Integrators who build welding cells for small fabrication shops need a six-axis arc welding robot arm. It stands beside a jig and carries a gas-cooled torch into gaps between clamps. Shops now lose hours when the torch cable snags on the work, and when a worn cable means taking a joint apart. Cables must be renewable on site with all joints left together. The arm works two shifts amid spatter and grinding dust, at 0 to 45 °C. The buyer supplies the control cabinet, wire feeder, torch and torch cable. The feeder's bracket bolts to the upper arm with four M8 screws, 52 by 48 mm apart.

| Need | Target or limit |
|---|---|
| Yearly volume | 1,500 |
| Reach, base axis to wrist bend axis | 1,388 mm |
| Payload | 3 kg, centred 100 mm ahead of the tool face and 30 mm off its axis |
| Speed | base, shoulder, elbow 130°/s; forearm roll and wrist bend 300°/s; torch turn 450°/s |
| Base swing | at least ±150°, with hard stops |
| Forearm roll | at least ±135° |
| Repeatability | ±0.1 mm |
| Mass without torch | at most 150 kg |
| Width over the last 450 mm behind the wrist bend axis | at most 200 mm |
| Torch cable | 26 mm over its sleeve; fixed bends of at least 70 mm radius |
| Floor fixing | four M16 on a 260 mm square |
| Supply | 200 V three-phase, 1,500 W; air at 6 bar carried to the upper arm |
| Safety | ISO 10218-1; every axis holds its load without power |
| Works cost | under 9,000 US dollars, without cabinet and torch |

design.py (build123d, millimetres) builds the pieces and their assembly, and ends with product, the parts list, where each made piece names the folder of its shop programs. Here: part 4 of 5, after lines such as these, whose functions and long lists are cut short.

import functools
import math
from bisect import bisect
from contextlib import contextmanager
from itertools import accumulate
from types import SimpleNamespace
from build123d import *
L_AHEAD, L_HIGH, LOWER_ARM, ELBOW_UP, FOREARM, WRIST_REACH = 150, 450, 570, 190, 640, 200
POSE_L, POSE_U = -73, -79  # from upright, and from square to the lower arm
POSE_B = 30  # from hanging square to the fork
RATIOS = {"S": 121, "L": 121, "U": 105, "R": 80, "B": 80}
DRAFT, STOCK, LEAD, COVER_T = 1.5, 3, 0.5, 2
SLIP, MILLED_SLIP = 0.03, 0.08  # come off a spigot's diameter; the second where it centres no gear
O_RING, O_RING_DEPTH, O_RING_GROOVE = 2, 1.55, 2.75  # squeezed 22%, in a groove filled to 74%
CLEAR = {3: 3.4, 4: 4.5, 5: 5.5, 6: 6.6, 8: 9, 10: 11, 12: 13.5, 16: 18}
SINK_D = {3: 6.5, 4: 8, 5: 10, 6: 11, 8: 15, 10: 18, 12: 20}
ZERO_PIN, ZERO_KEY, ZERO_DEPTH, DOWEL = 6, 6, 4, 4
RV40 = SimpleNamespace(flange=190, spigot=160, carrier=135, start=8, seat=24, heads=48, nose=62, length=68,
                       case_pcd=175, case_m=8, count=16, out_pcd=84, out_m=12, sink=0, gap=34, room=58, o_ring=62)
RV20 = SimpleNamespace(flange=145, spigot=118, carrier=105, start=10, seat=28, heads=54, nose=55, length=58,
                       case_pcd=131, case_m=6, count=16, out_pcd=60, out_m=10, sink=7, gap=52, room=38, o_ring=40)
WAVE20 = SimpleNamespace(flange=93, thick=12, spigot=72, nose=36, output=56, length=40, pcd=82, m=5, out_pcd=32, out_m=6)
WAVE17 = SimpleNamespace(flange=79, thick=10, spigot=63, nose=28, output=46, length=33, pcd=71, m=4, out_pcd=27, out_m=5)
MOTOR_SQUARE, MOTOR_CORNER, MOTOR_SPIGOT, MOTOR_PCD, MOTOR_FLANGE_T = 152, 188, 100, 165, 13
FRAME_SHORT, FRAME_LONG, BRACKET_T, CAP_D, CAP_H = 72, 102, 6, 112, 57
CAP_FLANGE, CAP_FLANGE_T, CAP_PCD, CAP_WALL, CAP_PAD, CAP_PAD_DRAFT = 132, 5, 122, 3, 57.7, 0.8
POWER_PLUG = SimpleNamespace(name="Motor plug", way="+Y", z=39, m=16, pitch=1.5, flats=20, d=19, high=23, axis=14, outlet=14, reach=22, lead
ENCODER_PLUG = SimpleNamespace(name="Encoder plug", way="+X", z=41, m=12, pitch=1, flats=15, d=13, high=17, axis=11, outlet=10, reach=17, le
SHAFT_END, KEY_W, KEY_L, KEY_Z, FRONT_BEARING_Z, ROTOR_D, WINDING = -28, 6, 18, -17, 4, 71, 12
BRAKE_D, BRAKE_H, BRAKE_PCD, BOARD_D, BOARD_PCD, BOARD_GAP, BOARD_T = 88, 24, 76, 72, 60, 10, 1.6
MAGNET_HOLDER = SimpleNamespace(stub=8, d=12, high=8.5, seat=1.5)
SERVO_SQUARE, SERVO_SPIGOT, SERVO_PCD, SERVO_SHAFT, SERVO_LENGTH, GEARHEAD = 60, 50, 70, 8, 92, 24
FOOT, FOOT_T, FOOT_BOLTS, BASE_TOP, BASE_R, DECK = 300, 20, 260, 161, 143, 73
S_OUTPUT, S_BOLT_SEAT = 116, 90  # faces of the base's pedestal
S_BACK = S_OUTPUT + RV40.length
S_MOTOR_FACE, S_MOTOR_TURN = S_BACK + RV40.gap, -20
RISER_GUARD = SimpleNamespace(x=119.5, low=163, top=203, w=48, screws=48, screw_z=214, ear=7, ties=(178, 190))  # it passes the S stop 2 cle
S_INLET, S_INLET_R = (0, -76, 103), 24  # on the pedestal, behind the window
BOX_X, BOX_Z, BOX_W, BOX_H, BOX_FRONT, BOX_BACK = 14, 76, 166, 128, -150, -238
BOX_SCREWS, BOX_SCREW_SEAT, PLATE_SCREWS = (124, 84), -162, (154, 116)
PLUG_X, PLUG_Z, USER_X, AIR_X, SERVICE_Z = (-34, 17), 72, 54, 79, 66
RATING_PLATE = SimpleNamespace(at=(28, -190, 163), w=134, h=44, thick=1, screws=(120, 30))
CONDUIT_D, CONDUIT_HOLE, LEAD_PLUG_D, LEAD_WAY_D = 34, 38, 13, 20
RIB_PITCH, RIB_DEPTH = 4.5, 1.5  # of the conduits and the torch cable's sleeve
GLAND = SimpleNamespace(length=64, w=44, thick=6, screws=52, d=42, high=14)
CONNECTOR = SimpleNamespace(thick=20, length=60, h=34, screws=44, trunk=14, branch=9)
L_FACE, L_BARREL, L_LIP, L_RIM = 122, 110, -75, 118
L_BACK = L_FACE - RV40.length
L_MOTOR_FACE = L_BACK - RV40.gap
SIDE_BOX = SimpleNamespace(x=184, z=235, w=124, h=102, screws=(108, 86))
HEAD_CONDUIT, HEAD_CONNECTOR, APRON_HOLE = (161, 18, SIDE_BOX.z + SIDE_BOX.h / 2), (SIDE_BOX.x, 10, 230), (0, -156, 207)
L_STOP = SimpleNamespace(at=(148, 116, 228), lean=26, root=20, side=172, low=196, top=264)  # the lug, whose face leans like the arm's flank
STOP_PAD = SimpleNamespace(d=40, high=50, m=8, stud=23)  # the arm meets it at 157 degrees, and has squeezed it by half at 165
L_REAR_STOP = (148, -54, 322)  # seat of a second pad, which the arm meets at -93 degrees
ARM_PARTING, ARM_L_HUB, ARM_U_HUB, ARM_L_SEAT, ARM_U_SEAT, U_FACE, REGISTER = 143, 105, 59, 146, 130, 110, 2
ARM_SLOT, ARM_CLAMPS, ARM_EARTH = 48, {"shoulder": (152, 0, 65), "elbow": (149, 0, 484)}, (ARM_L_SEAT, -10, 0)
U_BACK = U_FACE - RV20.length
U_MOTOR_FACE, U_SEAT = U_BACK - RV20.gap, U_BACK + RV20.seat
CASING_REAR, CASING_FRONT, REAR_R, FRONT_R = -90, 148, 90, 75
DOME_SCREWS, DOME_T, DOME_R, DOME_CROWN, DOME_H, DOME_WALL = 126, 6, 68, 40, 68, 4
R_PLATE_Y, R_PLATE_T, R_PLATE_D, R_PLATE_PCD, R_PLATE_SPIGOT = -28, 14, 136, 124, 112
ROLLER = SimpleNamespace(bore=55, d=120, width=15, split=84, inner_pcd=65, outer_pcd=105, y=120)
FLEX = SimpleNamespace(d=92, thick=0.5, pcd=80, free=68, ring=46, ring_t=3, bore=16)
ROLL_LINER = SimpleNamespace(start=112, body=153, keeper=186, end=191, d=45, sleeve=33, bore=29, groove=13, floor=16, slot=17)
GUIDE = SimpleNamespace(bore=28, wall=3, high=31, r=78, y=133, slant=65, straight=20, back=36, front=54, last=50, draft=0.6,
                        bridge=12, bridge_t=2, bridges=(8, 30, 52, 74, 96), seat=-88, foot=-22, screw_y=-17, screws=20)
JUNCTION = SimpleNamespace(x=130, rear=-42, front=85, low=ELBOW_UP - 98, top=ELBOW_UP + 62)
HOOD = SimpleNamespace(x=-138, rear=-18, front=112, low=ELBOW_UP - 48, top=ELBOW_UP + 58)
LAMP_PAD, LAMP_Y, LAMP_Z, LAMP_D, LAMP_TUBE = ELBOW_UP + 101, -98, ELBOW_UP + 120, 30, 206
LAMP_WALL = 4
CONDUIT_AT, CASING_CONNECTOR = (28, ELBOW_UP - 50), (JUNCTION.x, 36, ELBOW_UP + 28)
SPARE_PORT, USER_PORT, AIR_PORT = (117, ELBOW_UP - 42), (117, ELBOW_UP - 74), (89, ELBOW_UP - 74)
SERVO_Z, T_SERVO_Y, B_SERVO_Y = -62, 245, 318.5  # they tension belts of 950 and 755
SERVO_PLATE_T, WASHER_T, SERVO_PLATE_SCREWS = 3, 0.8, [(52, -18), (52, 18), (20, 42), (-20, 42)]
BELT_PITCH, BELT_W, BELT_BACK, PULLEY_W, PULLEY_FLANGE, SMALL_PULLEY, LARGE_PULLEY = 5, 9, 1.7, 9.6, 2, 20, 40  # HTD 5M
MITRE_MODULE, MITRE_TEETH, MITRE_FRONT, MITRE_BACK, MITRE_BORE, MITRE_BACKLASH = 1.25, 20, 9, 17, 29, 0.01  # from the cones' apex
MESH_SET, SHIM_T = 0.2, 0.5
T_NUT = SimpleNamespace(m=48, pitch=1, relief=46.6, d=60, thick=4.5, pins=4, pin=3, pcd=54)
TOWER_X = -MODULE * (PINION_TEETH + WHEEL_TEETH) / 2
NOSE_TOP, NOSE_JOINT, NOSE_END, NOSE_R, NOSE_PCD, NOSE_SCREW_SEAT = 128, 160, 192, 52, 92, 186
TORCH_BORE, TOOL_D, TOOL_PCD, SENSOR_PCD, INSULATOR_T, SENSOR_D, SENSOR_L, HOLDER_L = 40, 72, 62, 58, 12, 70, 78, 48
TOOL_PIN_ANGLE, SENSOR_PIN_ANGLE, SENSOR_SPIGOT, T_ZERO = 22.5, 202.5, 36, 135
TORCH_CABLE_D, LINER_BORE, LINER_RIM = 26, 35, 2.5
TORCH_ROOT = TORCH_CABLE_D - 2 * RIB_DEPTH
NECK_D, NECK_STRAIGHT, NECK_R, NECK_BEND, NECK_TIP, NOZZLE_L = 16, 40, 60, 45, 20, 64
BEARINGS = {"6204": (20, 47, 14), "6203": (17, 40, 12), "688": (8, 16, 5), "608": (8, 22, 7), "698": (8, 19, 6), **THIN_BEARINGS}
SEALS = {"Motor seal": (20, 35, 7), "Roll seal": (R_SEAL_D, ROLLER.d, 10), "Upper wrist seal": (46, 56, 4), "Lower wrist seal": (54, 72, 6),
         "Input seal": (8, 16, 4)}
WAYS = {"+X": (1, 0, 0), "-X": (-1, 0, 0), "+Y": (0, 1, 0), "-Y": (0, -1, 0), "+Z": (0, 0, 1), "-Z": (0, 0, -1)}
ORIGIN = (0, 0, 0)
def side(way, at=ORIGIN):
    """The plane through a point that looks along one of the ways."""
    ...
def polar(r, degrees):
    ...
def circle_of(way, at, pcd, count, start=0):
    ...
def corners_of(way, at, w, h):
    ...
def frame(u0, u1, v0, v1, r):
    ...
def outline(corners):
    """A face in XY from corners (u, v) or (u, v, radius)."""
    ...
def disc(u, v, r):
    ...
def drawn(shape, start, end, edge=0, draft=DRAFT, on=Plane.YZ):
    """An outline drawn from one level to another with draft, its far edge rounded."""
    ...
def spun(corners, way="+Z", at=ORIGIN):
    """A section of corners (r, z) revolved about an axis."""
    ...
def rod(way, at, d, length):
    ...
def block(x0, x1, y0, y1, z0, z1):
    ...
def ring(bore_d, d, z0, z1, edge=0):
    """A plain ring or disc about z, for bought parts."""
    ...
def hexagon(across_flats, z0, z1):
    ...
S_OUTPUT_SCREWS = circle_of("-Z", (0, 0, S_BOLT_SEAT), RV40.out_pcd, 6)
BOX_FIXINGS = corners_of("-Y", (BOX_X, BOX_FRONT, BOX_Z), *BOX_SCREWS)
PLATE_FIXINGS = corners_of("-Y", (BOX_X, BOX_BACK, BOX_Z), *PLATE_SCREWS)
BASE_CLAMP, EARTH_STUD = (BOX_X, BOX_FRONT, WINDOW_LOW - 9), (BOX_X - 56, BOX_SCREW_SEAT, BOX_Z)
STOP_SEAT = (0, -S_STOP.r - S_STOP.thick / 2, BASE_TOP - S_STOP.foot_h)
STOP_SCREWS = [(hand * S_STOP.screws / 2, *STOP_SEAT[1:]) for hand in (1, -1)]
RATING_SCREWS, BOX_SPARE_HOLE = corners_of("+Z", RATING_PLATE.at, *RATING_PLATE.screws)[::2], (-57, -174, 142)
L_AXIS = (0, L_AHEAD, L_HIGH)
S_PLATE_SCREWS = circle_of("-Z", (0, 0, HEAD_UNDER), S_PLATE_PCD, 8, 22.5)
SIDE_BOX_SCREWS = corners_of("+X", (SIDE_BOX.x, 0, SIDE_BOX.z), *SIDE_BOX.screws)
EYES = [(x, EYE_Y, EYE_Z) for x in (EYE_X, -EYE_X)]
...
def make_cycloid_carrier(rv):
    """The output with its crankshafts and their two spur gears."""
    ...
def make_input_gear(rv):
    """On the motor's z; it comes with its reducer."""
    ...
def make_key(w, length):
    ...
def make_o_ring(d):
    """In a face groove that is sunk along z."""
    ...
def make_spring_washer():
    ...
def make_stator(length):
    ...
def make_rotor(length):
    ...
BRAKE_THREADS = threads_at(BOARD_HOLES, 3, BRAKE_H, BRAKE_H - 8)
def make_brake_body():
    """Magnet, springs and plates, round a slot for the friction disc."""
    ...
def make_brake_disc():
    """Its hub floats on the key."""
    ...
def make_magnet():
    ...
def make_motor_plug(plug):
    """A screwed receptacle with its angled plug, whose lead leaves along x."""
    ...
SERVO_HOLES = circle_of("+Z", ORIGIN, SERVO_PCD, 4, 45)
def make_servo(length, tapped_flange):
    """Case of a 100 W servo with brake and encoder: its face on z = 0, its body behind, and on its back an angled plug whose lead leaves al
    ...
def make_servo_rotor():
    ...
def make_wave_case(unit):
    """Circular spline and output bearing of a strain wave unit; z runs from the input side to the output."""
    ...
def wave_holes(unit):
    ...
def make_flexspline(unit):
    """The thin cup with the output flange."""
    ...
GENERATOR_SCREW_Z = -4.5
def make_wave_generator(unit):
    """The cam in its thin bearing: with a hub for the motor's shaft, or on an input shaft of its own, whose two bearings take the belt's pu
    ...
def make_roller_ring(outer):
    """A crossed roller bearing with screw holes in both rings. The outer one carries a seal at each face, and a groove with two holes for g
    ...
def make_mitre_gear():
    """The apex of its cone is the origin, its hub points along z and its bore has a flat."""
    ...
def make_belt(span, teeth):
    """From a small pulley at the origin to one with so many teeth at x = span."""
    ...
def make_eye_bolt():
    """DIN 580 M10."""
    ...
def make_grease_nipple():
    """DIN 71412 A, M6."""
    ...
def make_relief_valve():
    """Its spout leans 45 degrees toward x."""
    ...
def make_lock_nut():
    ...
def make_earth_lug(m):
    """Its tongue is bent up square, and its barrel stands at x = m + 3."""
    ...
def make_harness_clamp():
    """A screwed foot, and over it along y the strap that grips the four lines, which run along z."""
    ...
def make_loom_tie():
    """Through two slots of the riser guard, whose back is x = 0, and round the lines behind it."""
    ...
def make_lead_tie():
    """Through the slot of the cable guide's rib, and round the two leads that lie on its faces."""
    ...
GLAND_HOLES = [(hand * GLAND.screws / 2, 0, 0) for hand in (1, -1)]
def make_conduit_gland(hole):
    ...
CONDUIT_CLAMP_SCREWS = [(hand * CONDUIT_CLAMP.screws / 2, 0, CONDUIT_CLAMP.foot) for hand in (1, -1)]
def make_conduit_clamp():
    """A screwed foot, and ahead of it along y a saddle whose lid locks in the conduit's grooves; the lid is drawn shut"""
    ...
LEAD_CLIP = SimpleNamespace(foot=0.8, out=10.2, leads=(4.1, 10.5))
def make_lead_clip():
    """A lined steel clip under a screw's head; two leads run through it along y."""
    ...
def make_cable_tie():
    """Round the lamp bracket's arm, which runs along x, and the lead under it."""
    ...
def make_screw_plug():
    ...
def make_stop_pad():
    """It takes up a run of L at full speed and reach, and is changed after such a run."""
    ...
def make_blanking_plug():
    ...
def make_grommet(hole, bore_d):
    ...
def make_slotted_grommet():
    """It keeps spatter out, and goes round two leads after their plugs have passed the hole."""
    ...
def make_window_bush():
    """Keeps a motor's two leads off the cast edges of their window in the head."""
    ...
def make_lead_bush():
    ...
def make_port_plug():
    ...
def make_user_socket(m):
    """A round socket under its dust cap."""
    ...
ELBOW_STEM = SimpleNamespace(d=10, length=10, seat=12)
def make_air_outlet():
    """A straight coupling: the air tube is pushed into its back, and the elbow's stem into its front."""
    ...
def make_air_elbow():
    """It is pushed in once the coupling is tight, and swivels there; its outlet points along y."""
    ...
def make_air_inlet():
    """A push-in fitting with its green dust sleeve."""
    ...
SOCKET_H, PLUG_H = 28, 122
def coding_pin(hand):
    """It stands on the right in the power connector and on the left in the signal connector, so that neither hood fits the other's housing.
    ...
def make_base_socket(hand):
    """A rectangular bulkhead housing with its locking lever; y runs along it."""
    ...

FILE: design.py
def make_base_plug(hand):
    """Its hood, with latch pins on its sides, a screwed rib round its shoulder, and a gland on the end."""
    hood = drawn(frame(-20, 20, -39, 39, 5), SOCKET_H, 76, 4, 2, Plane.XY)
    neck = Solid.make_loft([outline(frame(-17, 17, -v, v, r)).outer_wire().moved(Pos(0, 0, z)) for z, v, r in ((74, 33, 5), (98, 19, 8))], True)
    ribs = [Solid.extrude(outline(frame(-u, u, -v, v, 5)).moved(Pos(0, 0, z)), (0, 0, high)) for u, v, z, high in ((19.5, 38.5, 68, 8), (18, 22, 95, 3))]
    heads = [ring(0, 6, -1, 2, 0.6).moved(side(way, (0, v, 72)).location) for way, v in (("+Y", 38.5), ("-Y", -38.5))]
    return bought(hood, neck, *ribs, *heads, block(-22, 22, -6, 6, SOCKET_H + 4, SOCKET_H + 12), hexagon(33, 98, 106),
                  spun([(0, 106), (16, 106), (16, PLUG_H - 4, 2), (12.5, PLUG_H), (0, PLUG_H)]), less=[coding_pin(hand)])


BATTERY_THREADS = [thread(3, (u * BATTERY_SCREWS / 2, 0, 0), (u * BATTERY_SCREWS / 2, 0, 7)) for u in (-1, 1)]


def make_battery_pack():
    return bought(drawn(frame(-20, 20, -17, 17, 7), 0, 54, 2, 0.5, Plane.XY), less=bores([t["from"] for t in BATTERY_THREADS], 3, 0, 7))


def make_lamp_bezel():
    return bought(ring(16, LAMP_D - 2 * LAMP_WALL - 0.3, -10, 0, 0.5), ring(16, LAMP_D + 1, 0, 5, 0.6), ring(0, 18, -10, -7), less=[ring(0, 18, -4, -2)])


def make_lamp_lens():
    return bought(spun([(0, -4), (9, -4), (9, -2), (8, -2), (8, 5), (13.5, 5), (13, 10, 4), (4, 19, 3), (0, 19)]))


SENSOR_SCREW_SEAT = 8


def make_shock_sensor():
    """Sprung torch mount with its switch; z runs on from the insulator."""
    r, screws = SENSOR_D / 2, circle_of("+Z", ORIGIN, SENSOR_PCD, 4, 45)
    s, cover_screw = (SENSOR_SPIGOT - SLIP) / 2, Rot(0, 0, 240) * side("+X", (r - 1, 0, 17)).location
    body = spun([(15, -3), (s - 0.5, -3), (s, -2.5), (s, 0), (r - 1, 0), (r, 1), (r, SENSOR_L - 14, 16), (r - 8, SENSOR_L), (4, SENSOR_L), (4, 50), (15, 50)])
    return bought(body, ring(0, 5.5, 0, 2.2, 0.4).moved(cover_screw),
                  less=[*bores(screws, CLEAR[4], 0, SENSOR_SCREW_SEAT), *bores(screws, SINK_D[4], SENSOR_SCREW_SEAT, SENSOR_L),
                        rod("+Z", (*SENSOR_PIN, 0), DOWEL, 8), hexagon(2.5, 1, 3).moved(cover_screw)])


def make_neck_holder():
    """The sensor's sprung socket, whose screw clamps the neck."""
    body = spun([(4, 0), (23, 0), (22.5, 14), (17.5, HOLDER_L, 2), (NECK_D / 2, HOLDER_L), (NECK_D / 2, 5), (4, 5)])
    return bought(body, rod("-Y", (0, -15, 13), 10, 10), less=[hexagon(4, 0, 4).moved(side("-Y", (0, -21, 13)).location)])


NECK_END = Pos(0, NECK_R, NECK_STRAIGHT) * Rot(-NECK_BEND, 0, 0) * Pos(0, -NECK_R, NECK_TIP)


def make_torch_neck():
    """z runs on from the holder, and the neck bends toward y. It ends in the gas diffuser."""
    tube = Face(Wire.make_circle(NECK_D / 2), [Wire.make_circle(2)]).moved(Pos(0, 0, NECK_STRAIGHT))
    bend = Solid.revolve(tube, NECK_BEND, Axis((0, NECK_R, NECK_STRAIGHT), (-1, 0, 0)))
    tip = spun([(2, -NECK_TIP), (NECK_D / 2, -NECK_TIP), (NECK_D / 2, -8), (12, -8), (12, 0), (8, 0), (8, 14), (6, 16), (6, 34), (3, 34), (3, 24), (2, 24)])
    return bought(ring(4, NECK_D, 5 - HOLDER_L, NECK_STRAIGHT), bend, tip.moved(NECK_END))


def make_gas_nozzle():
    return bought(spun([(8, 0), (12, 0), (12, NOZZLE_L - 22), (9, NOZZLE_L), (7.5, NOZZLE_L), (10, NOZZLE_L - 22), (10, 14), (8, 14)]))


def make_contact_tip():
    return bought(spun([(0.6, -8), (3, -8), (3, 0), (4, 0), (4, 20), (2.5, 29), (0.6, 29)]))


def ribbed(bore_d, d, length, pitch, depth):
    """A sleeve with round ribs, along z."""
    ribs = [corner for k in range(int(length / pitch)) for corner in ((d / 2 - depth, k * pitch), (d / 2, (k + 0.25) * pitch), (d / 2, (k + 0.6) * pitch),
                                                                      (d / 2 - depth, (k + 0.85) * pitch))]
    return spun([(bore_d / 2, 0), *ribs, (d / 2 - depth, length), (bore_d / 2, length)])


# The stretches of the corrugated hoses that lie still on one link, each in that link's frame: points, the headings at both ends,
# and how far it goes on straight into the fitting that grips it.
HOSES = {"Shoulder conduit": ([(205, -95, -19), (205, -64, -48), (198, -20, -49), (186, 7, -16), (179, 8, 30), (178, 0, 71)], [(0, 0.6, -1), (0, 0, 1)], 18),
         "Elbow conduit": ([(220, -44, 17), (225, -50, 57), (218, -28, 91), (199, 5, 114), (167, 25, 133), (132, *CONDUIT_AT)], [(0.3, -0.6, 1), (-1, 0, 0)], 16),
         "Fork sleeve": ([(0, ROLL_LINER.end + 2, 0), (0, 330, 8), (0, 480, 14), (0, 590, 0)], [(0, 1, 0), (0, 1, -0.3)], 0),
         "Wrist sleeve": ([(1, 50, 7), (0, NOSE_TOP - 4, 0)], [(0, 1, 0), (0, 1, 0)], 0)}


def hose_path(name):
    points, headings, _ = HOSES[name]
    return Edge.make_spline([Vector(p) for p in points], [Vector(h).normalized() for h in headings], scale=False)


def make_hose(name, d):
    path, root, gripped = hose_path(name), d - 2 * RIB_DEPTH, HOSES[name][2]
    count, across = round(path.length / RIB_PITCH), (path @ 0.3 - path @ 0).cross(path @ 1 - path @ 0)
    hoop = lambda k, size: Wire.make_circle(size / 2, Plane(path @ (k / count), x_dir=(path % (k / count)).cross(across), z_dir=path % (k / count)))
    outside = [*(hoop(k + u, size) for k in range(count) for u, size in ((0, root + 0.6), (0.25, d), (0.75, d))), hoop(count, root + 0.6)]
    inside = [hoop(k, root) for k in range(count + 1)]
    for hoops in (outside, inside) if gripped else ():
        hoops.append(hoops[-1].moved(Pos((path % 1) * gripped)))
    ends = [Face(outside[k], [inside[k]]) for k in (0, -1)]
    return bought(Solid(Shell([*Shell.make_loft(outside, True).faces(), *Shell.make_loft(inside, True).faces(), *ends])))


GUARD_L, GRIP_L, GRIP_SCREW = 62, 88, 20


def make_cable_guard():
    r = TORCH_ROOT / 2
    return bought(ribbed(TORCH_ROOT, 32, GUARD_L, 6, 2.2), spun([(r, -14), (18, -14, 4), (18, 0, 2), (r, 0)]))


def make_cable_grip():
    r, screw = TORCH_ROOT / 2, Rot(0, 0, GRIP_SCREW) * side("+X", (14, 0, GRIP_L - 16)).location
    body = spun([(r, 0), (15, 0), (16.5, 3), (16.5, GRIP_L - 22), (15, GRIP_L - 20), (15, GRIP_L - 2), (13, GRIP_L), (0.8, GRIP_L), (0.8, GRIP_L - 6), (r, GRIP_L - 6)])
    flutes = [rod("+Z", (*polar(16.9, GRIP_SCREW + turn), 34), 2.6, 30) for turn in (-8, 8)]
    fields = [block(15.6, 18, -4, 4, z, z + 11).rotate(Axis.Z, GRIP_SCREW) for z in (6, 20)]
    return bought(body, ring(0, 6.5, 0, 2.4, 0.4).moved(screw), less=[hexagon(2.5, 1, 3).moved(screw), *flutes, *fields])


def make_power_pin():
    """The brass plug that goes into the wire feeder, with its coupling nut and three seal grooves."""
    return bought(spun([(0.8, 0), (12, 0), (12, 10), (17.5, 12, 2), (17.5, 30, 3), (10, 32), (10, 40), (8.5, 40), (8.5, 43), (10, 43), (10, 50), (8.5, 50),
                        (8.5, 53), (9.5, 53), (9.5, 72),
                        (8, 72), (8, 75), (9.5, 75), (9.5, 86), (3.5, 93), (3, 104), (0.8, 104)]))


CONNECTOR_HOLES = [(hand * CONNECTOR.screws / 2, 0, 0) for hand in (1, -1)]
BRANCHES = [[((k - 1.5) * (LEAD_PLUG_D + 1.5), v, CONNECTOR.thick + CONNECTOR.branch) for k in range(4)] for v in (-8, 8)]
TRUNK = (0, CONNECTOR.h / 2 + CONNECTOR.trunk, CONNECTOR.thick / 2)


def make_harness_connector():
    """Screwed to a cover at z = 0. The conduit's loom plugs in along y, by a plug that is 34 over its corners and passes the conduit's holes;
    each other lead has a keyed plug of its own, which passes its ways."""
    c = CONNECTOR
    trunk = outline(frame(-17, 17, -c.thick / 2 + 0.5, c.thick / 2 - 0.5, 8)).moved(side("+Y", TRUNK).location)
    plugs = [ring(0, LEAD_PLUG_D, c.thick - 1, z, 0.8).moved(Pos(x, y, 0)) for row in BRANCHES for x, y, z in row]
    return bought(block(-c.length / 2, c.length / 2, -c.h / 2, c.h / 2, 0, c.thick), Solid.extrude(trunk, (0, -c.trunk, 0)), *plugs,
                  less=bores(CONNECTOR_HOLES, 4, 0, 9))


# The side box's plugs: x, y, width and height. Power contacts stand 4.2 apart, four by eight in the trunk's plug; signal contacts 2.5, in two rows.
BOX_PLUGS = {"power": (2, 0, 18, 36), "signal": (17.5, 5, 10, 22), "user": (30.5, 9, 10, 18), "tube": (30.5, -10, 13, 13),
             "S power": (-15, -8, 12, 22), "S encoder": (-15, 12, 13, 13), "L power": (-30, -8, 12, 22), "L encoder": (-30, 12, 13, 13)}
BOX_BLOCK = SimpleNamespace(length=76, h=44, trunk=(-8, 34, CONNECTOR.thick / 2))


def make_side_box_connector():
    """Like the harness connector, with a plug for each line from the base and for each lead of the S and L motors."""
    c, b = CONNECTOR, BOX_BLOCK
    trunk = outline(frame(-17, 17, -c.thick / 2 + 0.5, c.thick / 2 - 0.5, 8)).moved(side("+Y", b.trunk).location)
    faces = [disc(x, y, w / 2) if w == h else outline(frame(x - w / 2, x + w / 2, y - h / 2, y + h / 2, 2)) for x, y, w, h in BOX_PLUGS.values()]
    return bought(Solid.extrude(outline(frame(-b.length / 2, b.length / 2, -b.h / 2, b.h / 2, 3)), (0, 0, c.thick)), Solid.extrude(trunk, (0, -c.trunk, 0)),
                  *[Solid.extrude(face, (0, 0, c.thick + c.branch)) for face in faces], less=bores(CONNECTOR_HOLES, 4, 0, 9))


def make_sensor_plug():
    """A round plug with a fluted coupling ring."""
    body = spun([(0, 0), (5, 0), (8, 3), (8, 10), (6, 12), (7.5, 16), (7.5, 34), (10, 36), (10, 48), (8, 50), (0, 50)])
    return bought(body, less=bores(circle_of("+Z", ORIGIN, 21, 16), 2.4, 38, 50))


def make_plug_clamp():
    """On the plug's back; its two screws draw a saddle onto the lead."""
    saddle = Solid.extrude(outline(frame(-11, 11, -4.5, 4.5, 3)).moved(Pos(0, 0, -15)), (0, 0, 7))
    heads = [ring(0, 5, -1, 2, 0.5).moved(side("+Y", (x, 4.5, -11.5)).location) for x in (-6.5, 6.5)]
    return bought(ring(0, 8.6, -9, 0), saddle, *heads, less=[rod("+Z", (0, 0, -15), 6, 15)])


# ================================================================ Parts list
A356, A380, AL6061, AL6063, LAMINATE = "aluminium A356", "aluminium A380", "aluminium 6061-T6", "aluminium 6063-T6", "phenolic laminate"
IRON, DUCTILE, C45, DC01, SHAFT_STEEL = "cast iron", "ductile iron", "steel C45", "steel DC01", "alloy steel 42CrMo4"
AL5052, AL7075, S355, ACETAL = "aluminium 5052-H32", "aluminium 7075-T6", "structural steel S355", "acetal (POM)"
S235, SPRING_STEEL, BRASS = "mild steel S235", "spring steel", "brass C360"
LIGHT, DARK, BLACK, RUBBER, PLASTIC = "#c8c9c6 paint", "#8b9096 paint", "#17171a paint", "black rubber", "black plastic"
PIECES, MAKERS, PLACES, JOINS, ORDER = {}, {}, {}, [], [[]]
BODIES = {name: [] for name in ("base", "head", "arm", "casing", "fork", "wrist", "tool", "S rotor", "L rotor", "U rotor", "R rotor", "B rotor", "B input",
                                "T rotor", "T input", "T tower", "feeder plug", "sensor plug")}


def made(name, material, finish):
    folder = name.lower().replace(" ", "_")
    PIECES[name], MAKERS[name] = {"folder": folder, "material": material, "finish": finish}, globals()[f"make_{folder}"]


def buy(name, what, finish, make, *sizes, **more):
    PIECES[name], MAKERS[name] = {"bought": what, "finish": finish, **more}, functools.partial(make, *sizes)
    return name


def stud(d, length, pitch=None):
    return [thread(d, ORIGIN, (0, 0, -length), True, pitch)]


for piece in ("Lower arm", "Casing", "Dome", "Fork", "Right cover", "Left cover", "Wrist body"):
    made(piece, A356, LIGHT)
for piece in ("Cheek", "Nose", "Tower cap", "Lamp tube"):
    made(piece, AL6061, LIGHT)
for piece in ("Roll motor plate", "Small pulley", "Large pulley"):
    made(piece, AL6061, "aluminium")
made("Motor flange", A356, BLACK)
for piece in ("End bracket", "Motor cap"):
    made(piece, A380, BLACK)
for piece in ("Short motor frame", "Long motor frame"):
    made(piece, AL6063, BLACK)
for piece in ("Short motor shaft", "Long motor shaft", "Trunnion", "Hollow shaft", "Bearing spacer", "Bearing nut"):
    made(piece, C45, "steel")
for piece, male in (("Hollow shaft", True), ("Bearing nut", False)):
    PIECES[piece]["threads"] = [thread(T_NUT.m, *((0, 0, z) for z in (NUT_THREAD if male else (0, T_NUT.thick))), male, T_NUT.pitch)]
for piece in ("Input shaft", "Tower shaft", "T pinion", "T wheel"):
    made(piece, SHAFT_STEEL, "steel")

for piece in ("Side box cover", "Junction cover", "Hood cover", "Liner keeper"):
    made(piece, AL5052, LIGHT)
for piece in ("Lamp bracket", "Cable retainer"):
    made(piece, S355, LIGHT)
made("Roll flange", AL7075, "aluminium")
for piece in ("Cable liner", "Roll liner", "Cable guide"):
    made(piece, ACETAL, PLASTIC)
for piece in ("Stop finger", "Clamp ring"):
    made(piece, S235, "steel")
made("Flex plate", SPRING_STEEL, "steel")
made("Riser guard", DC01, "zinc steel")
made("Magnet holder", BRASS, "brass")
made("Rating plate", AL5052, "aluminium")
made("Base", IRON, DARK)
made("Connector box", A356, DARK)
made("Head", A356, LIGHT)
made("Motor base", A356, "aluminium")
made("Roll crank", DUCTILE, "cast iron")
made("Insulator", LAMINATE, "#2a2420 plastic")
made("Encoder board", "FR4", "green")
made("Connector plate", DC01, "#7d8446 paint")
made("Servo plate", AL5052, "aluminium")
made("Waist band", DC01, "#c4201f paint")

REDUCERS = {"RV-40E": (RV40, (4000, 5100, 200)), "RV-20E": (RV20, (1900, 2600, 200))}
for size, (rv, grams) in REDUCERS.items():
    what = f"cycloidal reducer {size} with main bearings and input gear"
    buy(f"{size} case", what, "#b9bab8 paint", make_cycloid_case, rv, material="steel", grams=grams[0])
    buy(f"{size} carrier", what, "steel", make_cycloid_carrier, rv, material="steel", grams=grams[1], threads=cycloid_threads(rv))
    buy(f"{size} O-ring", what, RUBBER, make_cycloid_o_ring, rv, material="rubber NBR")
    buy(f"{size} input gear", what, "steel", make_input_gear, rv, material="steel", grams=grams[2])
for axis, (unit, size, grams) in {"R": (WAVE20, 20, (560, 320, 100)), "B": (WAVE17, 17, (400, 210, 70))}.items():
    what = f"strain wave reducer size {size}, ratio {RATIOS[axis]}, with output bearing" + ", grease ways and an input shaft in two sealed bearings" * (unit is WAVE17)
    hub = [thread(3, (10, 0, GENERATOR_SCREW_Z), (SHAFT_FLAT, 0, GENERATOR_SCREW_Z))] * (unit is WAVE20)
    buy(f"{axis} circular spline", what, "steel", make_wave_case, unit, material="steel", grams=grams[0])
    buy(f"{axis} flexspline", what, "steel", make_flexspline, unit, material="steel", grams=grams[1],
        threads=threads_at(wave_holes(unit), unit.out_m, unit.length, unit.length - 12))
    buy(f"{axis} wave generator", what, "steel", make_wave_generator, unit, material="steel", grams=grams[2], threads=hub)
for outer, half in enumerate(("inner", "outer")):
    buy(f"B input bearing {half}", PIECES["B wave generator"]["bought"], "steel", make_bearing_ring, "698", outer, material="steel")
SERVOS = {"R": ("AC servo motor 200 V 100 W with brake, absolute encoder, plug and shaft seal", SERVO_LENGTH, 750),
          "B": ("AC servo motor 200 V 100 W with brake, absolute encoder, plug and tapped flange", SERVO_LENGTH, 750),
          "T": ("AC servo gear motor 200 V 100 W, 5:1 with 3 arc min of play, with brake, absolute encoder and plug", SERVO_LENGTH + GEARHEAD, 1050)}
for axis, (what, length, grams) in SERVOS.items():
    buy(f"{axis} servo", what, BLACK, make_servo, length, axis != "R", grams=grams, threads=threads_at(SERVO_HOLES, 5, 0, 6) * (axis != "R"))
    # T's is the output of its gearhead, behind which the rotor turns five times as fast
    buy(f"{axis} servo rotor", what, "steel", make_servo_rotor, material="steel", grams=150)
FRAMES = {"Short": (FRAME_SHORT, 500, 2300, 750), "Long": (FRAME_LONG, 1350, 4800, 1925)}
for size, (length, watts, *grams) in FRAMES.items():
    what = f"frameless servo motor 200 V {watts} W, potted stator and magnet rotor"
    buy(f"{size} stator", what, "copper", make_stator, length, grams=grams[0])
    buy(f"{size} rotor", what, "steel", make_rotor, length, grams=grams[1])
for size in BEARINGS:
    what = {"6809": "sealed ball bearing 6809", "71810": "angular contact ball bearing 71810 AC, 25 degrees"}.get(size, f"BEARING {size}")
    for outer, half in enumerate(("inner", "outer")):
        buy(f"Bearing {size} {half}", what, "steel", make_bearing_ring, size, outer, material="steel")
for outer, half in enumerate(("inner", "outer")):
    buy(f"Roll bearing {half}", "crossed roller bearing 55 x 120 x 15, sealed on both sides, with mounting holes and grease groove", "steel",
        make_roller_ring, outer, material="steel")
for piece, sizes in SEALS.items():
    buy(piece, "radial lip seal {} x {} x {}".format(*sizes), RUBBER, make_seal, piece, material="rubber NBR")
buy("Brake", "spring-applied holding brake 24 V 10 W, 9 N m", "steel", make_brake_body, grams=850, threads=BRAKE_THREADS)
buy("Brake disc", PIECES["Brake"]["bought"], "#4a4038 plastic", make_brake_disc, grams=70)
buy("Encoder magnet", "diametrically magnetised disc magnet 6 x 2.5, NdFeB N35H", "nickel", make_magnet, grams=0.5)
buy("Board spacer", "spacer sleeve 3.2 x 6 x 10", "brass", make_washer, 3.2, 6, BOARD_GAP, material="brass")
for plug, what, grams in ((POWER_PLUG, "keyed metal M17 power receptacle with angled plug, 630 V 20 A, 3 phases, earth and 2 brake contacts", 55),
                          (ENCODER_PLUG, "keyed M12 signal receptacle with angled plug, 30 V 2 A, 6 contacts", 18)):
    buy(plug.name, what, BLACK if plug is POWER_PLUG else PLASTIC, make_motor_plug, plug, grams=grams, threads=stud(plug.m, 6, plug.pitch))
buy("Key", "parallel key DIN 6885 A 6 x 6 x 18", "steel", make_key, KEY_W, KEY_L, material="steel")
buy("Brake key", "parallel key DIN 6885 A 5 x 5 x 10", "steel", make_key, BRAKE_KEY_W, BRAKE_KEY_L, material="steel")
for piece, d in (("Motor O-ring", MOTOR_O_RING), ("RV-40E output O-ring", RV40.o_ring), ("RV-20E output O-ring", RV20.o_ring)):
    buy(piece, f"O-ring {d} x {O_RING}", RUBBER, make_o_ring, d, material="rubber NBR")
buy("Spring washer", "bearing preload washer 33 x 39.5 x 0.4", "blackened steel", make_spring_washer, material="spring steel", flexible=True)
buy("Shim", "shim ring 8 x 10.4 x 0.5", "steel", make_washer, 8, 10.4, SHIM_T, material="steel")
buy("Washer M10", "ISO7089 M10", "blackened steel", make_washer, 10.5, 20, 2)
buy("Washer M12", "ISO7089 M12", "blackened steel", make_washer, 13, 24, 2.5)
buy("Lock nut", "lock nut M12 x 1", "nickel", make_lock_nut, material="brass", threads=[thread(12, ORIGIN, (0, 0, 3), pitch=1)])
buy("Earth lug", "ring terminal M5 for 2.5 mm2", "copper", make_earth_lug, 5, material="copper")
buy("Motor earth lug", "ring terminal M4 for 1.5 mm2", "copper", make_earth_lug, 4, material="copper")
buy("Head gland", "split flange fitting for corrugated conduit 34", PLASTIC, make_conduit_gland, CLEAR[4], material="PA6")
buy("Casing gland", "split flange fitting for corrugated conduit 34, with brass M4 inserts", PLASTIC, make_conduit_gland, 4, material="PA6",
    threads=threads_at(GLAND_HOLES, 4, 0, GLAND.thick))
buy("Conduit clamp", "screwed saddle with locking lid for corrugated conduit 34", PLASTIC, make_conduit_clamp, material="PA6")
buy("Lead clip", "lined steel clip M5 for two 6 mm leads", "zinc steel", make_lead_clip, material="steel")
buy("Cable tie", "cable tie 4 x 100", "white plastic", make_cable_tie, material="PA6")
buy("Loom tie", "cable tie 4 x 150", "white plastic", make_loom_tie, material="PA6")
buy("Lead tie", "cable tie 2.5 x 100", "white plastic", make_lead_tie, material="PA6")
buy("Harness clamp", "screwed cable strap 12.5 x 24", "white plastic", make_harness_clamp, material="PA6")
buy("Relief valve", "angled grease relief fitting M6, 0.3 bar", "zinc steel", make_relief_valve, material="steel", threads=stud(6, 5.5))
buy("Set screw M4x8", "ISO4026 M4x8", "blackened steel", make_set_screw, 4, 8)
buy("Set screw M6x6", "ISO4026 M6x6", LIGHT, make_set_screw, 6, 6)
buy("Dowel", "ISO2338 4x14", "steel", make_dowel, DOWEL, 14)
buy("Motor pin", "ISO2338 8x24", "steel", make_dowel, 8, 24)
buy("Washer M4", "ISO7089 M4", "steel", make_washer, 4.3, 9, WASHER_T)
buy("Set screw M3x6", "ISO4026 M3x6", "blackened steel", make_set_screw, 3, 6)
buy("Mitre gear", "hardened mitre gear of a lapped pair, module 1.25, 20 teeth, D bore 8", "steel", make_mitre_gear, material="steel")
BELTS = {"B": (B_SERVO_Y, SMALL_PULLEY, 755), "T": (T_SERVO_Y, LARGE_PULLEY, 950)}
for axis, (y, teeth, length) in BELTS.items():
    buy(f"{axis} belt", f"timing belt HTD {length}-5M-9", RUBBER, make_belt, math.hypot(FOREARM - y, SERVO_Z), teeth, material="rubber CR")
buy("Eye bolt", "eye bolt DIN 580 M10", "zinc steel", make_eye_bolt, material="steel", threads=stud(10, 17))
buy("Grease nipple", "grease nipple DIN 71412 A M6", "zinc steel", make_grease_nipple, material="steel", threads=stud(6, 5.5))
buy("Inspection plug", "screw plug DIN 908 M14 x 1.5", LIGHT, make_screw_plug, material="steel", threads=stud(PORT_THREAD[0], 9, PORT_THREAD[1]))
buy("Stop pad", f"polyurethane buffer {STOP_PAD.d} x {STOP_PAD.high}, 90 Shore A, with M{STOP_PAD.m} stud", RUBBER, make_stop_pad, material="TPU",
    threads=stud(STOP_PAD.m, STOP_PAD.stud))
buy("Blanking plug", "blanking plug 12", "#b8b9b6 plastic", make_blanking_plug, material="rubber EPDM")
buy("Slotted grommet", "slit grommet 20 for two leads", RUBBER, make_slotted_grommet, material="rubber EPDM")
buy("Window bush", "slit cable bush 30 x 25 x 23", RUBBER, make_window_bush, material="rubber EPDM")
buy("Lead grommet", "slit grommet 14 x 6", RUBBER, make_grommet, LEAD_PLUG_D + 1, 6, material="rubber EPDM")
buy("Lead bush", "insulating bush 6 x 8 x 6", RUBBER, make_lead_bush, material="silicone")
for piece, what, finish, make in (("Air outlet", "self-sealing coupling M14 x 1.5, for 6 mm tube and a 10 mm stem", "nickel", make_air_outlet),
                                  ("Port plug", "hexagon blanking plug M14 x 1.5", LIGHT, make_port_plug)):
    buy(piece, what, finish, make, material="brass", threads=stud(PORT_THREAD[0], 8, PORT_THREAD[1]))
buy("Air elbow", "plug-in swivel elbow, 10 mm stem, for 6 mm tube", "nickel", make_air_elbow, material="brass")
buy("Casing user socket", "12-way user socket M14 x 1.5 with cap", "nickel", make_user_socket, PORT_THREAD[0], grams=25,
    threads=stud(PORT_THREAD[0], 8, PORT_THREAD[1]))
buy("Base user socket", "12-way user socket M12 x 1 with cap", "nickel", make_user_socket, 12, grams=20, threads=stud(12, 8, 1))
buy("Air inlet", "push-in air fitting M12 x 1 with dust sleeve", "#7fb779 plastic", make_air_inlet, grams=30, threads=stud(12, 8, 1))
for socket, hood, hand, what in (("Base socket", "Base plug", 1, "coded modular power connector 500 V, 3 contacts of 40 A, 6 of 16 A, 24 of 10 A and earth, housing and hood"),
                                 ("Signal socket", "Signal plug", -1, "coded rectangular signal connector 250 V, 42 contacts of 10 A, housing and hood")):
    buy(socket, what, "#9a9c98 paint", make_base_socket, hand, grams=160)
    buy(hood, what, "#a9aaa4 paint", make_base_plug, hand, grams=240)
buy("Battery pack", "lithium encoder backup battery pack 3.6 V with fuse", "#2b4a8a plastic", make_battery_pack, grams=90, threads=BATTERY_THREADS)
buy("Lamp bezel", "LED servo-on lamp 24 V 0.5 W with lens", PLASTIC, make_lamp_bezel, material="ABS")
buy("Lamp lens", PIECES["Lamp bezel"]["bought"], "#d9d6f0 plastic", make_lamp_lens, material="PC")
buy("Shock sensor", "torch mount with 24 V shock sensor and neck clamp", "#d8d2b8 paint", make_shock_sensor, grams=620)
buy("Neck holder", PIECES["Shock sensor"]["bought"], "#77746c paint", make_neck_holder, grams=280)
for piece, finish, make, grams in (("Torch neck", "chrome", make_torch_neck, 300), ("Gas nozzle", "copper", make_gas_nozzle, 80),
                                   ("Contact tip", "copper", make_contact_tip, 13)):
    buy(piece, "MIG torch neck 350 A with gas nozzle and contact tip", finish, make, grams=grams)
for piece, finish, make, grams in (("Cable guard", "#3a2c26 paint", make_cable_guard, 70), ("Cable grip", PLASTIC, make_cable_grip, 110),
                                   ("Power pin", "brass", make_power_pin, 280)):
    buy(piece, "feeder plug of the torch cable, 350 A", finish, make, grams=grams)
for piece, contacts, make, grams in (("Side box connector", "32 contacts of 13 A, 28 of 3 A", make_side_box_connector, 140),
                                     ("Harness connector", "20 contacts of 13 A, 24 of 3 A", make_harness_connector, 90)):
    buy(piece, f"keyed harness connector 250 V, {contacts} and a 6 mm tube coupling, with its plugs", "white plastic", make, grams=grams,
        threads=threads_at(CONNECTOR_HOLES, 4, 0, 9))
for piece, what, d, grams in (("Shoulder conduit", "corrugated conduit 34", CONDUIT_D, 30), ("Elbow conduit", "corrugated conduit 34", CONDUIT_D, 25),
                              ("Fork sleeve", "corrugated sleeve 26 of the torch cable", TORCH_CABLE_D, 25),
                              ("Wrist sleeve", "corrugated sleeve 26 of the torch cable", TORCH_CABLE_D, 5)):
    buy(piece, what, PLASTIC, make_hose, piece, d, material="PA6", grams=grams, flexible=True)
buy("Sensor plug", "4-way plug of the shock sensor's lead, with cable clamp", PLASTIC, make_sensor_plug, grams=15)
buy("Plug clamp", PIECES["Sensor plug"]["bought"], "blackened steel", make_plug_clamp, grams=5)


# ================================================================ Assembly
ARM = Pos(L_AXIS) * Rot(-POSE_L, 0, 0)
CASING = ARM * Pos(0, 0, LOWER_ARM) * Rot(POSE_U, 0, 0)
FORK = CASING * Pos(R_AXIS)
WRIST = FORK * Pos(B_AXIS) * Rot(POSE_B - 90, 0, 0)
FLOOR, FLIP = Location(), Rot(180, 0, 0)
UP, DOWN = "+Z", "-Z"


def on(at, way, point=ORIGIN):
    """The frame at a point of another, with its z along one of that frame's axes."""
    return at * side(way, point).location


def lift(at, z):
    return at * Pos(0, 0, z)


def point_in(at, *point):
    return [round(v, 3) for v in (at * Pos(*point)).position]


def along(at, way, length=1):
    return [round(v, 5) for v in (at * Pos(Vector(WAYS.get(way, way)).normalized() * length)).position - at.position]


def copy_of(name, body, at):
    PLACES.setdefault(name, []).append(at)
    BODIES[body].append(f"{name}-{len(PLACES[name])}")
    return BODIES[body][-1]


def step(copies, at, *moves):
    """Copies go in together. Each move is a way and a length in the frame at, from their place outward."""
    way = {"path": [along(at, *move) for move in moves]} if len(moves) > 1 else {"from": along(at, moves[0][0]), "travel": moves[0][1]} if moves else {}
    ORDER[-1].append({"put": list(copies), **way})
    return copies


def put(name, body, at, *moves, joined=None, by="press"):
    copy = step([copy_of(name, body, at)], at, *moves)[0]
    if joined:
        JOINS.append([copy, joined, by])
    return copy


@contextmanager
def group(name, at, *moves):
    """What is built aside and then put in as one."""
    ORDER.append([])
    yield
    steps = ORDER.pop()
    ORDER[-1].append({"group": name, "steps": steps})
    step([f"@{name}"], at, *moves)


def screws(m, length, body, at, way, points, *moves, button=False, finish="blackened steel"):
    """Screws whose heads bear at points of a frame. Cap screws are class 12.9, and every screw is set with thread-locking compound."""
    name, standard, make = (f"Button screw M{m}x{length}", "ISO7380", make_button_screw) if button else (f"Screw M{m}x{length}", "ISO4762", make_cap_screw)
    buy(name, f"{standard} M{m}x{length}", "zinc steel" if button or m <= 5 else finish, make, m, length)
    return step([copy_of(name, body, on(at, way, p)) for p in points], at, *(moves or [(way, length + 15)]))


def level(points, z):
    return [(x, y, z) for x, y, _ in points]


def bearing(size, inner_body, outer_body, at, *moves, preload=0):
    return step([copy_of(f"Bearing {size} inner", inner_body, lift(at, preload)), copy_of(f"Bearing {size} outer", outer_body, at)], at, *moves)


def large_motor(axis, body, at, size, reducer, travel, outlet="+X", fixings=MOTOR_HOLES):
    """Builds one of the three large motors with its input gear, and screws it on; outlet is the way that its power lead leaves."""
    turning, stations, rv = f"{axis} rotor", motor_stations(FRAMES[size][0]), REDUCERS[reducer][0]
    bracket, back = lift(at, stations.joint), lift(at, stations.back)
    with group(f"{axis} motor", at, (UP, travel)):
        flange = put("Motor flange", body, at)
        front = bearing("6204", turning, body, lift(at, FRONT_BEARING_Z), (UP, 30))
        with group(f"{axis} motor shaft", at, (UP, 60)):
            shaft = put(f"{size} motor shaft", turning, at)
            rotor = put(f"{size} rotor", turning, lift(at, stations.rotor), (UP, 140), joined=shaft, by="glue")
        put("Motor seal", body, lift(at, -4), (DOWN, 40), joined=flange)
        with group(f"{axis} motor frame", at, (UP, 170)):
            frame_ = put(f"{size} motor frame", body, lift(at, MOTOR_FLANGE_T))
            stator = put(f"{size} stator", body, lift(at, stations.rotor), (UP, 110), joined=frame_, by="glue")
        cover = put("End bracket", body, bracket, (UP, 60))
        put("Lead bush", body, bracket * Pos(BRACKET_LEAD_HOLE), (UP, 15), joined=cover)
        screws(5, FRAMES[size][0] + 18, body, back, UP, ties(0))
        rear = bearing("6203", turning, body, lift(at, stations.bearing), (UP, 60))
        put("Spring washer", body, back, (UP, 50))
        put("Brake key", turning, on(back, "+X", (4.5, 0, 6)), (UP, 90))
        put("Motor earth lug", body, bracket * MOTOR_EARTH, (UP, 40))
        screws(4, 8, body, bracket * MOTOR_EARTH, UP, [(0, 0, 0.8)])
        step([copy_of("Brake", body, back), copy_of("Brake disc", turning, back)], back, (UP, 45))
        screws(4, 30, body, back, UP, level(BRAKE_SCREWS, BRAKE_H))
        holder = put("Magnet holder", turning, lift(at, stations.end), (UP, 20), joined=shaft, by="glue")
        put("Encoder magnet", turning, lift(at, stations.end + MAGNET_HOLDER.high - MAGNET_HOLDER.seat), (UP, 10), joined=holder, by="glue")
        step([copy_of("Board spacer", body, lift(at, stations.brake) * Pos(p)) for p in BOARD_HOLES], at, (UP, 20))
        put("Encoder board", body, lift(at, stations.board + BOARD_T) * Rot(0, 180, 0), (DOWN, 15))
        screws(3, 16, body, at, UP, level(BOARD_HOLES, stations.board + BOARD_T))
        put("Motor cap", body, back, (UP, 70))
        screws(4, 10, body, back, UP, level(CAP_SCREWS, CAP_FLANGE_T), (UP, 60))
        plugs = {plug.name: back * Plane(cap_plug(plug), x_dir=WAYS[way], z_dir=WAYS[plug.way]).location
                 for plug, way in ((POWER_PLUG, outlet), (ENCODER_PLUG, DOWN))}
        for name, seat in plugs.items():
            put(name, body, seat, (UP, 20))
        put("Key", turning, on(at, "+X", (6, 0, KEY_Z)), (UP, 90))
        put("Motor O-ring", body, at, (DOWN, 40))
        gear = put(f"{reducer} input gear", turning, at, (DOWN, 40))
        screws(6, 30 if rv is RV40 else 45, turning, at, DOWN, [(0, 0, -rv.gap - 12)])
    screws(8, 30, body, at, UP, fixings, (UP, travel + 90))
    JOINS.extend([[front[0], shaft, "press"], [front[1], flange, "press"], [rear[0], shaft, "press"]])
    return SimpleNamespace(at=at, by=[stator, rotor], gear=gear, back=back, plugs=plugs)


def cycloid(size, case_body, case_at, carrier_body, carrier_at):
    """Screws a reducer's case to its link, and gives its carrier."""
    rv = REDUCERS[size][0]
    carrier = step([copy_of(f"{size} case", case_body, case_at), copy_of(f"{size} carrier", carrier_body, carrier_at),
                    copy_of(f"{size} O-ring", case_body, case_at)], case_at, (UP, 120))[1]
    screws(rv.case_m, 40 if rv is RV40 else 30, case_body, case_at, UP, circle_of(UP, (0, 0, rv.heads - rv.sink), rv.case_pcd, rv.count, 11.25), (UP, 70))
    return carrier


def pulley_on(name, body, at, *moves):
    wheel = put(name, body, at, *moves)
    put("Set screw M4x8", body, on(at, "+X", (SHAFT_FLAT + 8, 0, PULLEY_SCREW_Z[name])), (UP, 32))
    return wheel


def output_screws(m, length, points, travel):
    """The lower arm's screws, on washers that spread their load over the aluminium."""
    step([copy_of(f"Washer M{m}", "arm", on(ARM, "+X", p)) for p in points], ARM, ("+X", 70))
    screws(m, length, "arm", ARM * Pos({10: 2, 12: 2.5}[m], 0, 0), "+X", points, ("+X", travel))


def grease_plug(body, at, way, point, travel=15):
    """A flush plug, which is taken out while its room is greased."""
    put("Set screw M6x6", body, lift(on(at, way, point), -0.5), (UP, travel))


def earth_point(body, at):
    """A lug on a screw of its own, on bare metal."""
    put("Earth lug", body, at, (UP, 100))
    screws(5, 10, body, at, UP, [(0, 0, 0.8)], (UP, 100), button=True)


def connector_on(name, body, at):
    put(name, body, at, (UP, 30))
    screws(4, 8, body, at, DOWN, level(CONNECTOR_HOLES, -COVER_T), button=True)


def mitre_on(body, at, shaft, travel):
    """Once its shim is chosen, the gear is set on its flat with retaining compound."""
    put("Shim", body, lift(at, MITRE_BACK), (DOWN, travel))
    gear = put("Mitre gear", body, at, (DOWN, travel), joined=shaft, by="glue")
    put("Washer M4", body, lift(at, MITRE_FRONT - 0.3), (DOWN, travel))
    screws(4, 8, body, at, DOWN, [(0, 0, MITRE_FRONT - 0.3)], (DOWN, travel))
    return gear


MOTORS, CARRIERS, COPIES = {}, {}, SimpleNamespace()
PLATE = on(FLOOR, "-Y", (0, BOX_BACK, 0))
LOOP_STRAP = on(FLOOR, "-Y", BASE_CLAMP)
EARTH = on(FLOOR, "-Y", EARTH_STUD) * Rot(0, 0, -90)
ARM_LUG = on(ARM, "+X", ARM_EARTH) * Rot(0, 0, 180)
BOX_CONNECTOR, JUNCTION_CONNECTOR = on(FLOOR, "-X", HEAD_CONNECTOR) * Rot(0, 0, 180), on(CASING, "-X", CASING_CONNECTOR)
SADDLES = [on(ARM, "+X", at) * Rot(0, 0, turn) for at, turn in zip(ARM_CLAMPS.values(), (0, 180))]

def build_base():
    put("Base", "base", FLOOR)
    put("Stop finger", "base", Pos(STOP_SEAT), (UP, 40))
    screws(6, 30, "base", FLOOR, UP, level(STOP_SCREWS, BASE_TOP))
    put("Grease nipple", "base", on(FLOOR, "-Y", S_INLET), (UP, 100))
    put("RV-40E output O-ring", "base", on(FLOOR, DOWN, (0, 0, S_OUTPUT)), (DOWN, 100))
    with group("turning head", FLOOR, (UP, 200)):
        head = put("Head", "head", FLOOR)
        put("Window bush", "head", lift(on(FLOOR, "+Y", S_LEAD_WAY), LEAD_WINDOW.s_bush), (DOWN, 30), joined=head)
        put("Window bush", "head", lift(Pos(L_LEAD_WAY), LEAD_WINDOW.l_bush), (UP, 30), ("-X", 120), joined=head)
        with group("S drive", FLOOR, (DOWN, 240)):
            plate = put("Motor base", "head", FLOOR)
            put("Motor pin", "head", lift(Pos(S_MOTOR_PIN), -14), (UP, 30), joined=plate)
            CARRIERS["S"] = cycloid("RV-40E", "head", on(FLOOR, DOWN, (0, 0, S_BACK)), "base", on(FLOOR, DOWN, (0, 0, S_BACK)))
            put("Relief valve", "head", Pos(S_OUTLET) * Rot(0, 0, S_MOTOR_TURN - 90), (UP, 20))
            MOTORS["S"] = large_motor("S", "head", Pos(0, 0, S_MOTOR_FACE) * Rot(0, 0, S_MOTOR_TURN - 90), "Short", "RV-40E", 70, "-X",
                                      [MOTOR_HOLES[k] for k in (0, 1, 3)])
        screws(8, 30, "head", FLOOR, DOWN, level(S_PLATE_SCREWS, S_PLATE_UNDER), (DOWN, 80))
        put("Waist band", "head", FLOOR, (DOWN, 80))
        for way, at in BAND_SCREWS.items():
            screws(4, 8, "head", FLOOR, way, [Vector(at) + Vector(WAYS[way]) * COVER_T], button=True)
    screws(12, 50, "base", FLOOR, DOWN, S_OUTPUT_SCREWS, (DOWN, 150))
    with group("connector box", FLOOR, ("-Y", 60)):
        put("Connector box", "base", FLOOR)
        put("Rating plate", "base", Pos(RATING_PLATE.at), (UP, 10))
        screws(3, 6, "base", lift(FLOOR, RATING_PLATE.thick), UP, RATING_SCREWS, button=True)
    screws(6, 20, "base", FLOOR, "-Y", [(x, BOX_SCREW_SEAT, z) for x, _, z in BOX_FIXINGS], ("-Y", 110))
    # The S loop goes in with the head on: through the window, and up to the side box on a draw cord. An old one draws the new one in behind it.
    put("Harness clamp", "base", LOOP_STRAP, (UP, 110))
    screws(4, 10, "base", LOOP_STRAP, UP, [(0, 0, 4)], (UP, 110))
    with group("riser guard", FLOOR, ("+X", 10), (UP, 40), ("+X", 90)):
        guard = put("Riser guard", "head", on(FLOOR, "+X", (RISER_GUARD.x, 0, 0)))
        for z in RISER_GUARD.ties:
            JOINS.append([tie := copy_of("Loom tie", "head", Pos(RISER_GUARD.x, 0, z)), guard, "tie"])
            ORDER[-1].append({"put": [tie], "in_place": "tied"})
    screws(4, 10, "head", Pos(COVER_T, 0, 0), "+X", GUARD_SCREWS, ("+X", 90))
    earth_point("base", EARTH)
    with group("connector panel", PLATE, (UP, 70)):
        put("Connector plate", "base", PLATE)
        put("Battery pack", "base", PLATE * Pos(*BATTERY_AT, 0) * FLIP, (UP, 20))
        screws(3, 10, "base", PLATE * Pos(*BATTERY_AT, PLATE_T), UP, [t["from"] for t in BATTERY_THREADS], button=True)
        for x, kind in zip(PLUG_X, ("Base", "Signal")):
            at = PLATE * Pos(x, PLUG_Z, PLATE_T)
            step([copy_of(f"{kind} socket", "base", at), copy_of(f"{kind} plug", "base", at)], at, (UP, 30))
            screws(4, 8, "base", at, UP, [(0, v * PLUG_SCREWS / 2, 4) for v in (-1, 1)], (UP, 130))
        for name, x in (("Base user socket", USER_X), ("Air inlet", AIR_X)):
            put(name, "base", PLATE * Pos(x, SERVICE_Z, PLATE_T), (UP, 130))
            put("Lock nut", "base", PLATE * Pos(x, SERVICE_Z, 0) * FLIP, (UP, 70))
    screws(4, 12, "base", FLOOR, "-Y", [(x, y - PLATE_T, z) for x, y, z in PLATE_FIXINGS], ("-Y", 140))


def build_shoulder():
    CARRIERS["L"] = cycloid("RV-40E", "head", on(Pos(L_AXIS), "+X", (L_BACK, 0, 0)), "arm", on(ARM, "+X", (L_BACK, 0, 0)))
    MOTORS["L"] = large_motor("L", "head", on(Pos(L_AXIS), "-X", (L_MOTOR_FACE, 0, 0)) * Rot(0, 0, 90), "Long", "RV-40E", 210)
    for at in EYES:
        put("Eye bolt", "head", Pos(at), (UP, 50))
    put("Grease nipple", "head", Pos(L_GREASE), (UP, 30))
    put("Stop pad", "head", on(FLOOR, "pad", L_STOP.at), (UP, 60))
    put("Stop pad", "head", Pos(L_REAR_STOP), (UP, 60))
    put("Head gland", "head", gland := Pos(HEAD_CONDUIT) * Rot(0, 0, 90), (UP, 2), ("-Y", 70))
    screws(4, 16, "head", gland, UP, level(GLAND_HOLES, GLAND.thick))
    with group("side box cover", FLOOR, ("+X", 50)):
        put("Side box cover", "head", on(FLOOR, "+X", (SIDE_BOX.x, 0, 0)))
        connector_on("Side box connector", "head", BOX_CONNECTOR)
    screws(4, 10, "head", Pos(COVER_T, 0, 0), "+X", SIDE_BOX_SCREWS, button=True)
    with group("lower arm", ARM, ("+X", 80)):
        put("Lower arm", "arm", ARM)
        for size, at in (("RV-40E", (L_FACE, 0, 0)), ("RV-20E", (U_FACE, 0, LOWER_ARM))):
            put(f"{size} output O-ring", "arm", on(ARM, "+X", at), (DOWN, 20))
        for at in ARM_OUTLETS:
            grease_plug("arm", ARM, "+X", at, 90)
    output_screws(12, 50, L_OUTPUT_SCREWS, 120)
    earth_point("arm", ARM_LUG)
    for at in SADDLES:
        put("Conduit clamp", "arm", at, (UP, 70))
        screws(5, 16, "arm", at, UP, CONDUIT_CLAMP_SCREWS, (UP, 70), button=True)


R_PLATE = on(FORK, "+Y", (0, R_PLATE_Y - R_PLATE_T, 0))
R_GEAR = lift(R_PLATE, R_GEAR_Z)
LEAD_CLIPS = [R_GEAR * Rot(0, 0, turn) * Pos(WAVE20.pcd / 2, 0, WAVE20.thick) for turn in (30, 150)]
LAMP = on(CASING, "+X", (0, LAMP_Y, LAMP_Z))
LAMP_ARM = CASING * Pos(LAMP_BRACKET.at, -75, LAMP_PAD - LAMP_BRACKET.radius) * Rot(0, LAMP_BRACKET.angle, 0) * Pos(0, 0, LAMP_BRACKET.radius)


def build_elbow():
    with group("elbow", CASING, ("-X", 330)):
        COPIES.casing = put("Casing", "casing", CASING)
        CARRIERS["U"] = cycloid("RV-20E", "casing", on(CASING, "+X", (U_BACK, 0, 0)), "arm", on(ARM, "+X", (U_BACK, 0, LOWER_ARM)))
        put("Slotted grommet", "casing", on(CASING, "-X", U_LEAD_HOLE), (UP, 15), joined=COPIES.casing)
        MOTORS["U"] = large_motor("U", "casing", on(CASING, "-X", (U_MOTOR_FACE, 0, 0)) * Rot(0, 0, -90), "Short", "RV-20E", 210)
        put("Grease nipple", "casing", on(CASING, DOWN, U_GREASE), (UP, 20))
        put("Grease nipple", "casing", on(CASING, "+X", R_GREASE), (UP, 20))
        outlet, *_ = [put(name, "casing", on(CASING, "-Y", (x, PORT_FACE, z)), (UP, 70))
                      for name, (x, z) in (("Air outlet", AIR_PORT), ("Casing user socket", USER_PORT), ("Port plug", SPARE_PORT))]
        put("Air elbow", "casing", on(CASING, "-Y", (AIR_PORT[0], PORT_FACE - ELBOW_STEM.seat, AIR_PORT[1])), (UP, 70), joined=outlet)
        with group("junction cover", junction := on(CASING, "+X", (JUNCTION.x, 0, 0)), (UP, 50)):
            cover = put("Junction cover", "casing", junction)
            put("Lead grommet", "casing", junction * Pos(*LAMP_ENTRY, COVER_T), (UP, 15), joined=cover, by="snap")
            put("Casing gland", "casing", gland := on(CASING, "-X", (JUNCTION.x, *CONDUIT_AT)), (UP, 20))
            screws(4, 8, "casing", gland, DOWN, level(GLAND_HOLES, -COVER_T), button=True)
            connector_on("Harness connector", "casing", JUNCTION_CONNECTOR)
        screws(4, 10, "casing", CASING * Pos(COVER_T, 0, 0), "+X", JUNCTION_SCREWS, button=True)
    output_screws(10, 40, U_OUTPUT_SCREWS, 100)
    gear, servo, flex = R_GEAR, R_PLATE * FLIP, on(FORK, "+Y", (0, FLEX_Y, 0))
    with group("R drive", R_PLATE, (DOWN, 230)):
        MOTORS["R"] = SimpleNamespace(at=servo, by=step([copy_of("R servo", "casing", servo), copy_of("R servo rotor", "R rotor", servo)], servo))
        MOTORS["R"].gear = put("R wave generator", "R rotor", gear, (UP, 30))
        put("Set screw M3x6", "R rotor", on(gear, "+X", (SHAFT_FLAT + 6, 0, GENERATOR_SCREW_Z)), (UP, 40))
        put("Roll motor plate", "casing", R_PLATE, (UP, 40))
        screws(5, 14, "casing", servo, UP, level(SERVO_HOLES, 6), (UP, 110))
        put("Grease nipple", "casing", on(R_PLATE, DOWN, R_PORTS["grease inlet"]), (UP, 20))
        grease_plug("casing", R_PLATE, DOWN, R_PORTS["grease outlet"])
        CARRIERS["R"] = step([copy_of("R circular spline", "casing", gear), copy_of("R flexspline", "fork", gear)], gear, (UP, 30))[1]
        step([copy_of("Lead clip", "casing", at) for at in LEAD_CLIPS], gear, (UP, 40))
        screws(WAVE20.m, 25, "casing", gear, UP, [(x, y, WAVE20.thick + LEAD_CLIP.foot * (k in (0, 2))) for k, (x, y, _) in enumerate(R_GEAR_SCREWS)], (UP, 60))
        put("Clamp ring", "fork", lift(flex, -FLEX.ring_t), (UP, 10))
        with group("crank", flex, (UP, 20)):
            put("Roll crank", "fork", FORK)
            put("Flex plate", "fork", flex, (DOWN, 10))
            screws(5, 10, "fork", flex, DOWN, FLEX_OUTER_HOLES)
        put("Clamp ring", "fork", lift(flex, FLEX.thick), (UP, 25), ("-X", 80))
        screws(WAVE20.out_m, 16, "fork", flex, UP, level(FLEX_INNER_HOLES, FLEX.thick + FLEX.ring_t), (UP, 130))
    screws(5, 25, "casing", R_PLATE, DOWN, circle_of(DOWN, ORIGIN, R_PLATE_PCD, 6, 30), (DOWN, 130))
    roller = on(FORK, "+Y", (0, ROLLER.y, 0))
    step([copy_of("Roll bearing outer", "casing", roller), copy_of("Roll bearing inner", "fork", roller)], roller, (UP, 40))
    screws(5, 20, "casing", roller, UP, circle_of(UP, (0, 0, ROLLER.width - 5.5), ROLLER.outer_pcd, 8, 22.5), (UP, 50))
    put("Roll seal", "casing", lift(roller, ROLLER.width + 1), (UP, 25), joined=COPIES.casing)
    put("Roll flange", "fork", on(FORK, "+Y"), (UP, 30))
    screws(5, 40, "fork", FORK, "+Y", [(x, R_FLANGE_SEAT, z) for x, _, z in ROLLER_INNER_SCREWS])
    with group("cable guide", FORK, ("-X", 150)):
        guide = put("Cable guide", "casing", FORK)
        JOINS.append([tie := copy_of("Lead tie", "casing", FORK * lead_rib()), guide, "tie"])
        ORDER[-1].append({"put": [tie], "in_place": "tied"})
    screws(4, 10, "casing", CASING * Pos(0.1 - GUIDE.wall, 0, 0), "-X", GUIDE_SCREWS, ("-X", 70), button=True)  # the foot loses 0.1 to draft
    put("Dome", "casing", dome := on(FORK, "-Y", (0, CASING_REAR, 0)), (UP, 70))
    screws(5, 14, "casing", dome, UP, corners_of(UP, (0, 0, DOME_T - 1.5), DOME_SCREWS, DOME_SCREWS), (UP, 80))
    put("Hood cover", "casing", on(CASING, "+X", (HOOD.x - COVER_T, 0, 0)), (DOWN, 20))
    screws(4, 10, "casing", CASING * Pos(-COVER_T, 0, 0), "-X", HOOD_SCREWS, button=True)
    put("Inspection plug", "casing", CASING * Pos(INSPECTION_PLUG), (UP, 30))
    with group("lamp", CASING, (UP, 30)):
        tube = put("Lamp tube", "casing", LAMP)
        for end in (LAMP, LAMP * FLIP):
            bezel = step([copy_of(name, "casing", lift(end, LAMP_TUBE / 2)) for name in ("Lamp bezel", "Lamp lens")], end, (UP, 20))[0]
            JOINS.append([bezel, tube, "glue"])  # with silicone
        put("Lead bush", "casing", on(LAMP, "-Y", (0, -LAMP_D / 2 - 1.5, LAMP_LEAD_X)), (UP, 15), joined=tube)
        bracket = put("Lamp bracket", "casing", lift(CASING, LAMP_PAD), (DOWN, 20))
        for u in LAMP_BRACKET.ties:
            put("Cable tie", "casing", LAMP_ARM * Pos(u, 0, 0), ("+X", 70), joined=bracket, by="tie")
        screws(4, 8, "casing", CASING, DOWN, [(x, LAMP_Y, LAMP_PAD) for x in LAMP_FIXINGS], button=True)
    screws(5, 12, "casing", lift(CASING, LAMP_BRACKET.thick), UP, LAMP_SCREWS, (UP, 50))


TOWER, T_INPUT, T_OUTPUT = on(WRIST, "+Y", (TOWER_X, 0, 0)), on(WRIST, "-X", (TOWER_X, 0, 0)) * Rot(0, 0, 180 / MITRE_TEETH), on(WRIST, "+Y")
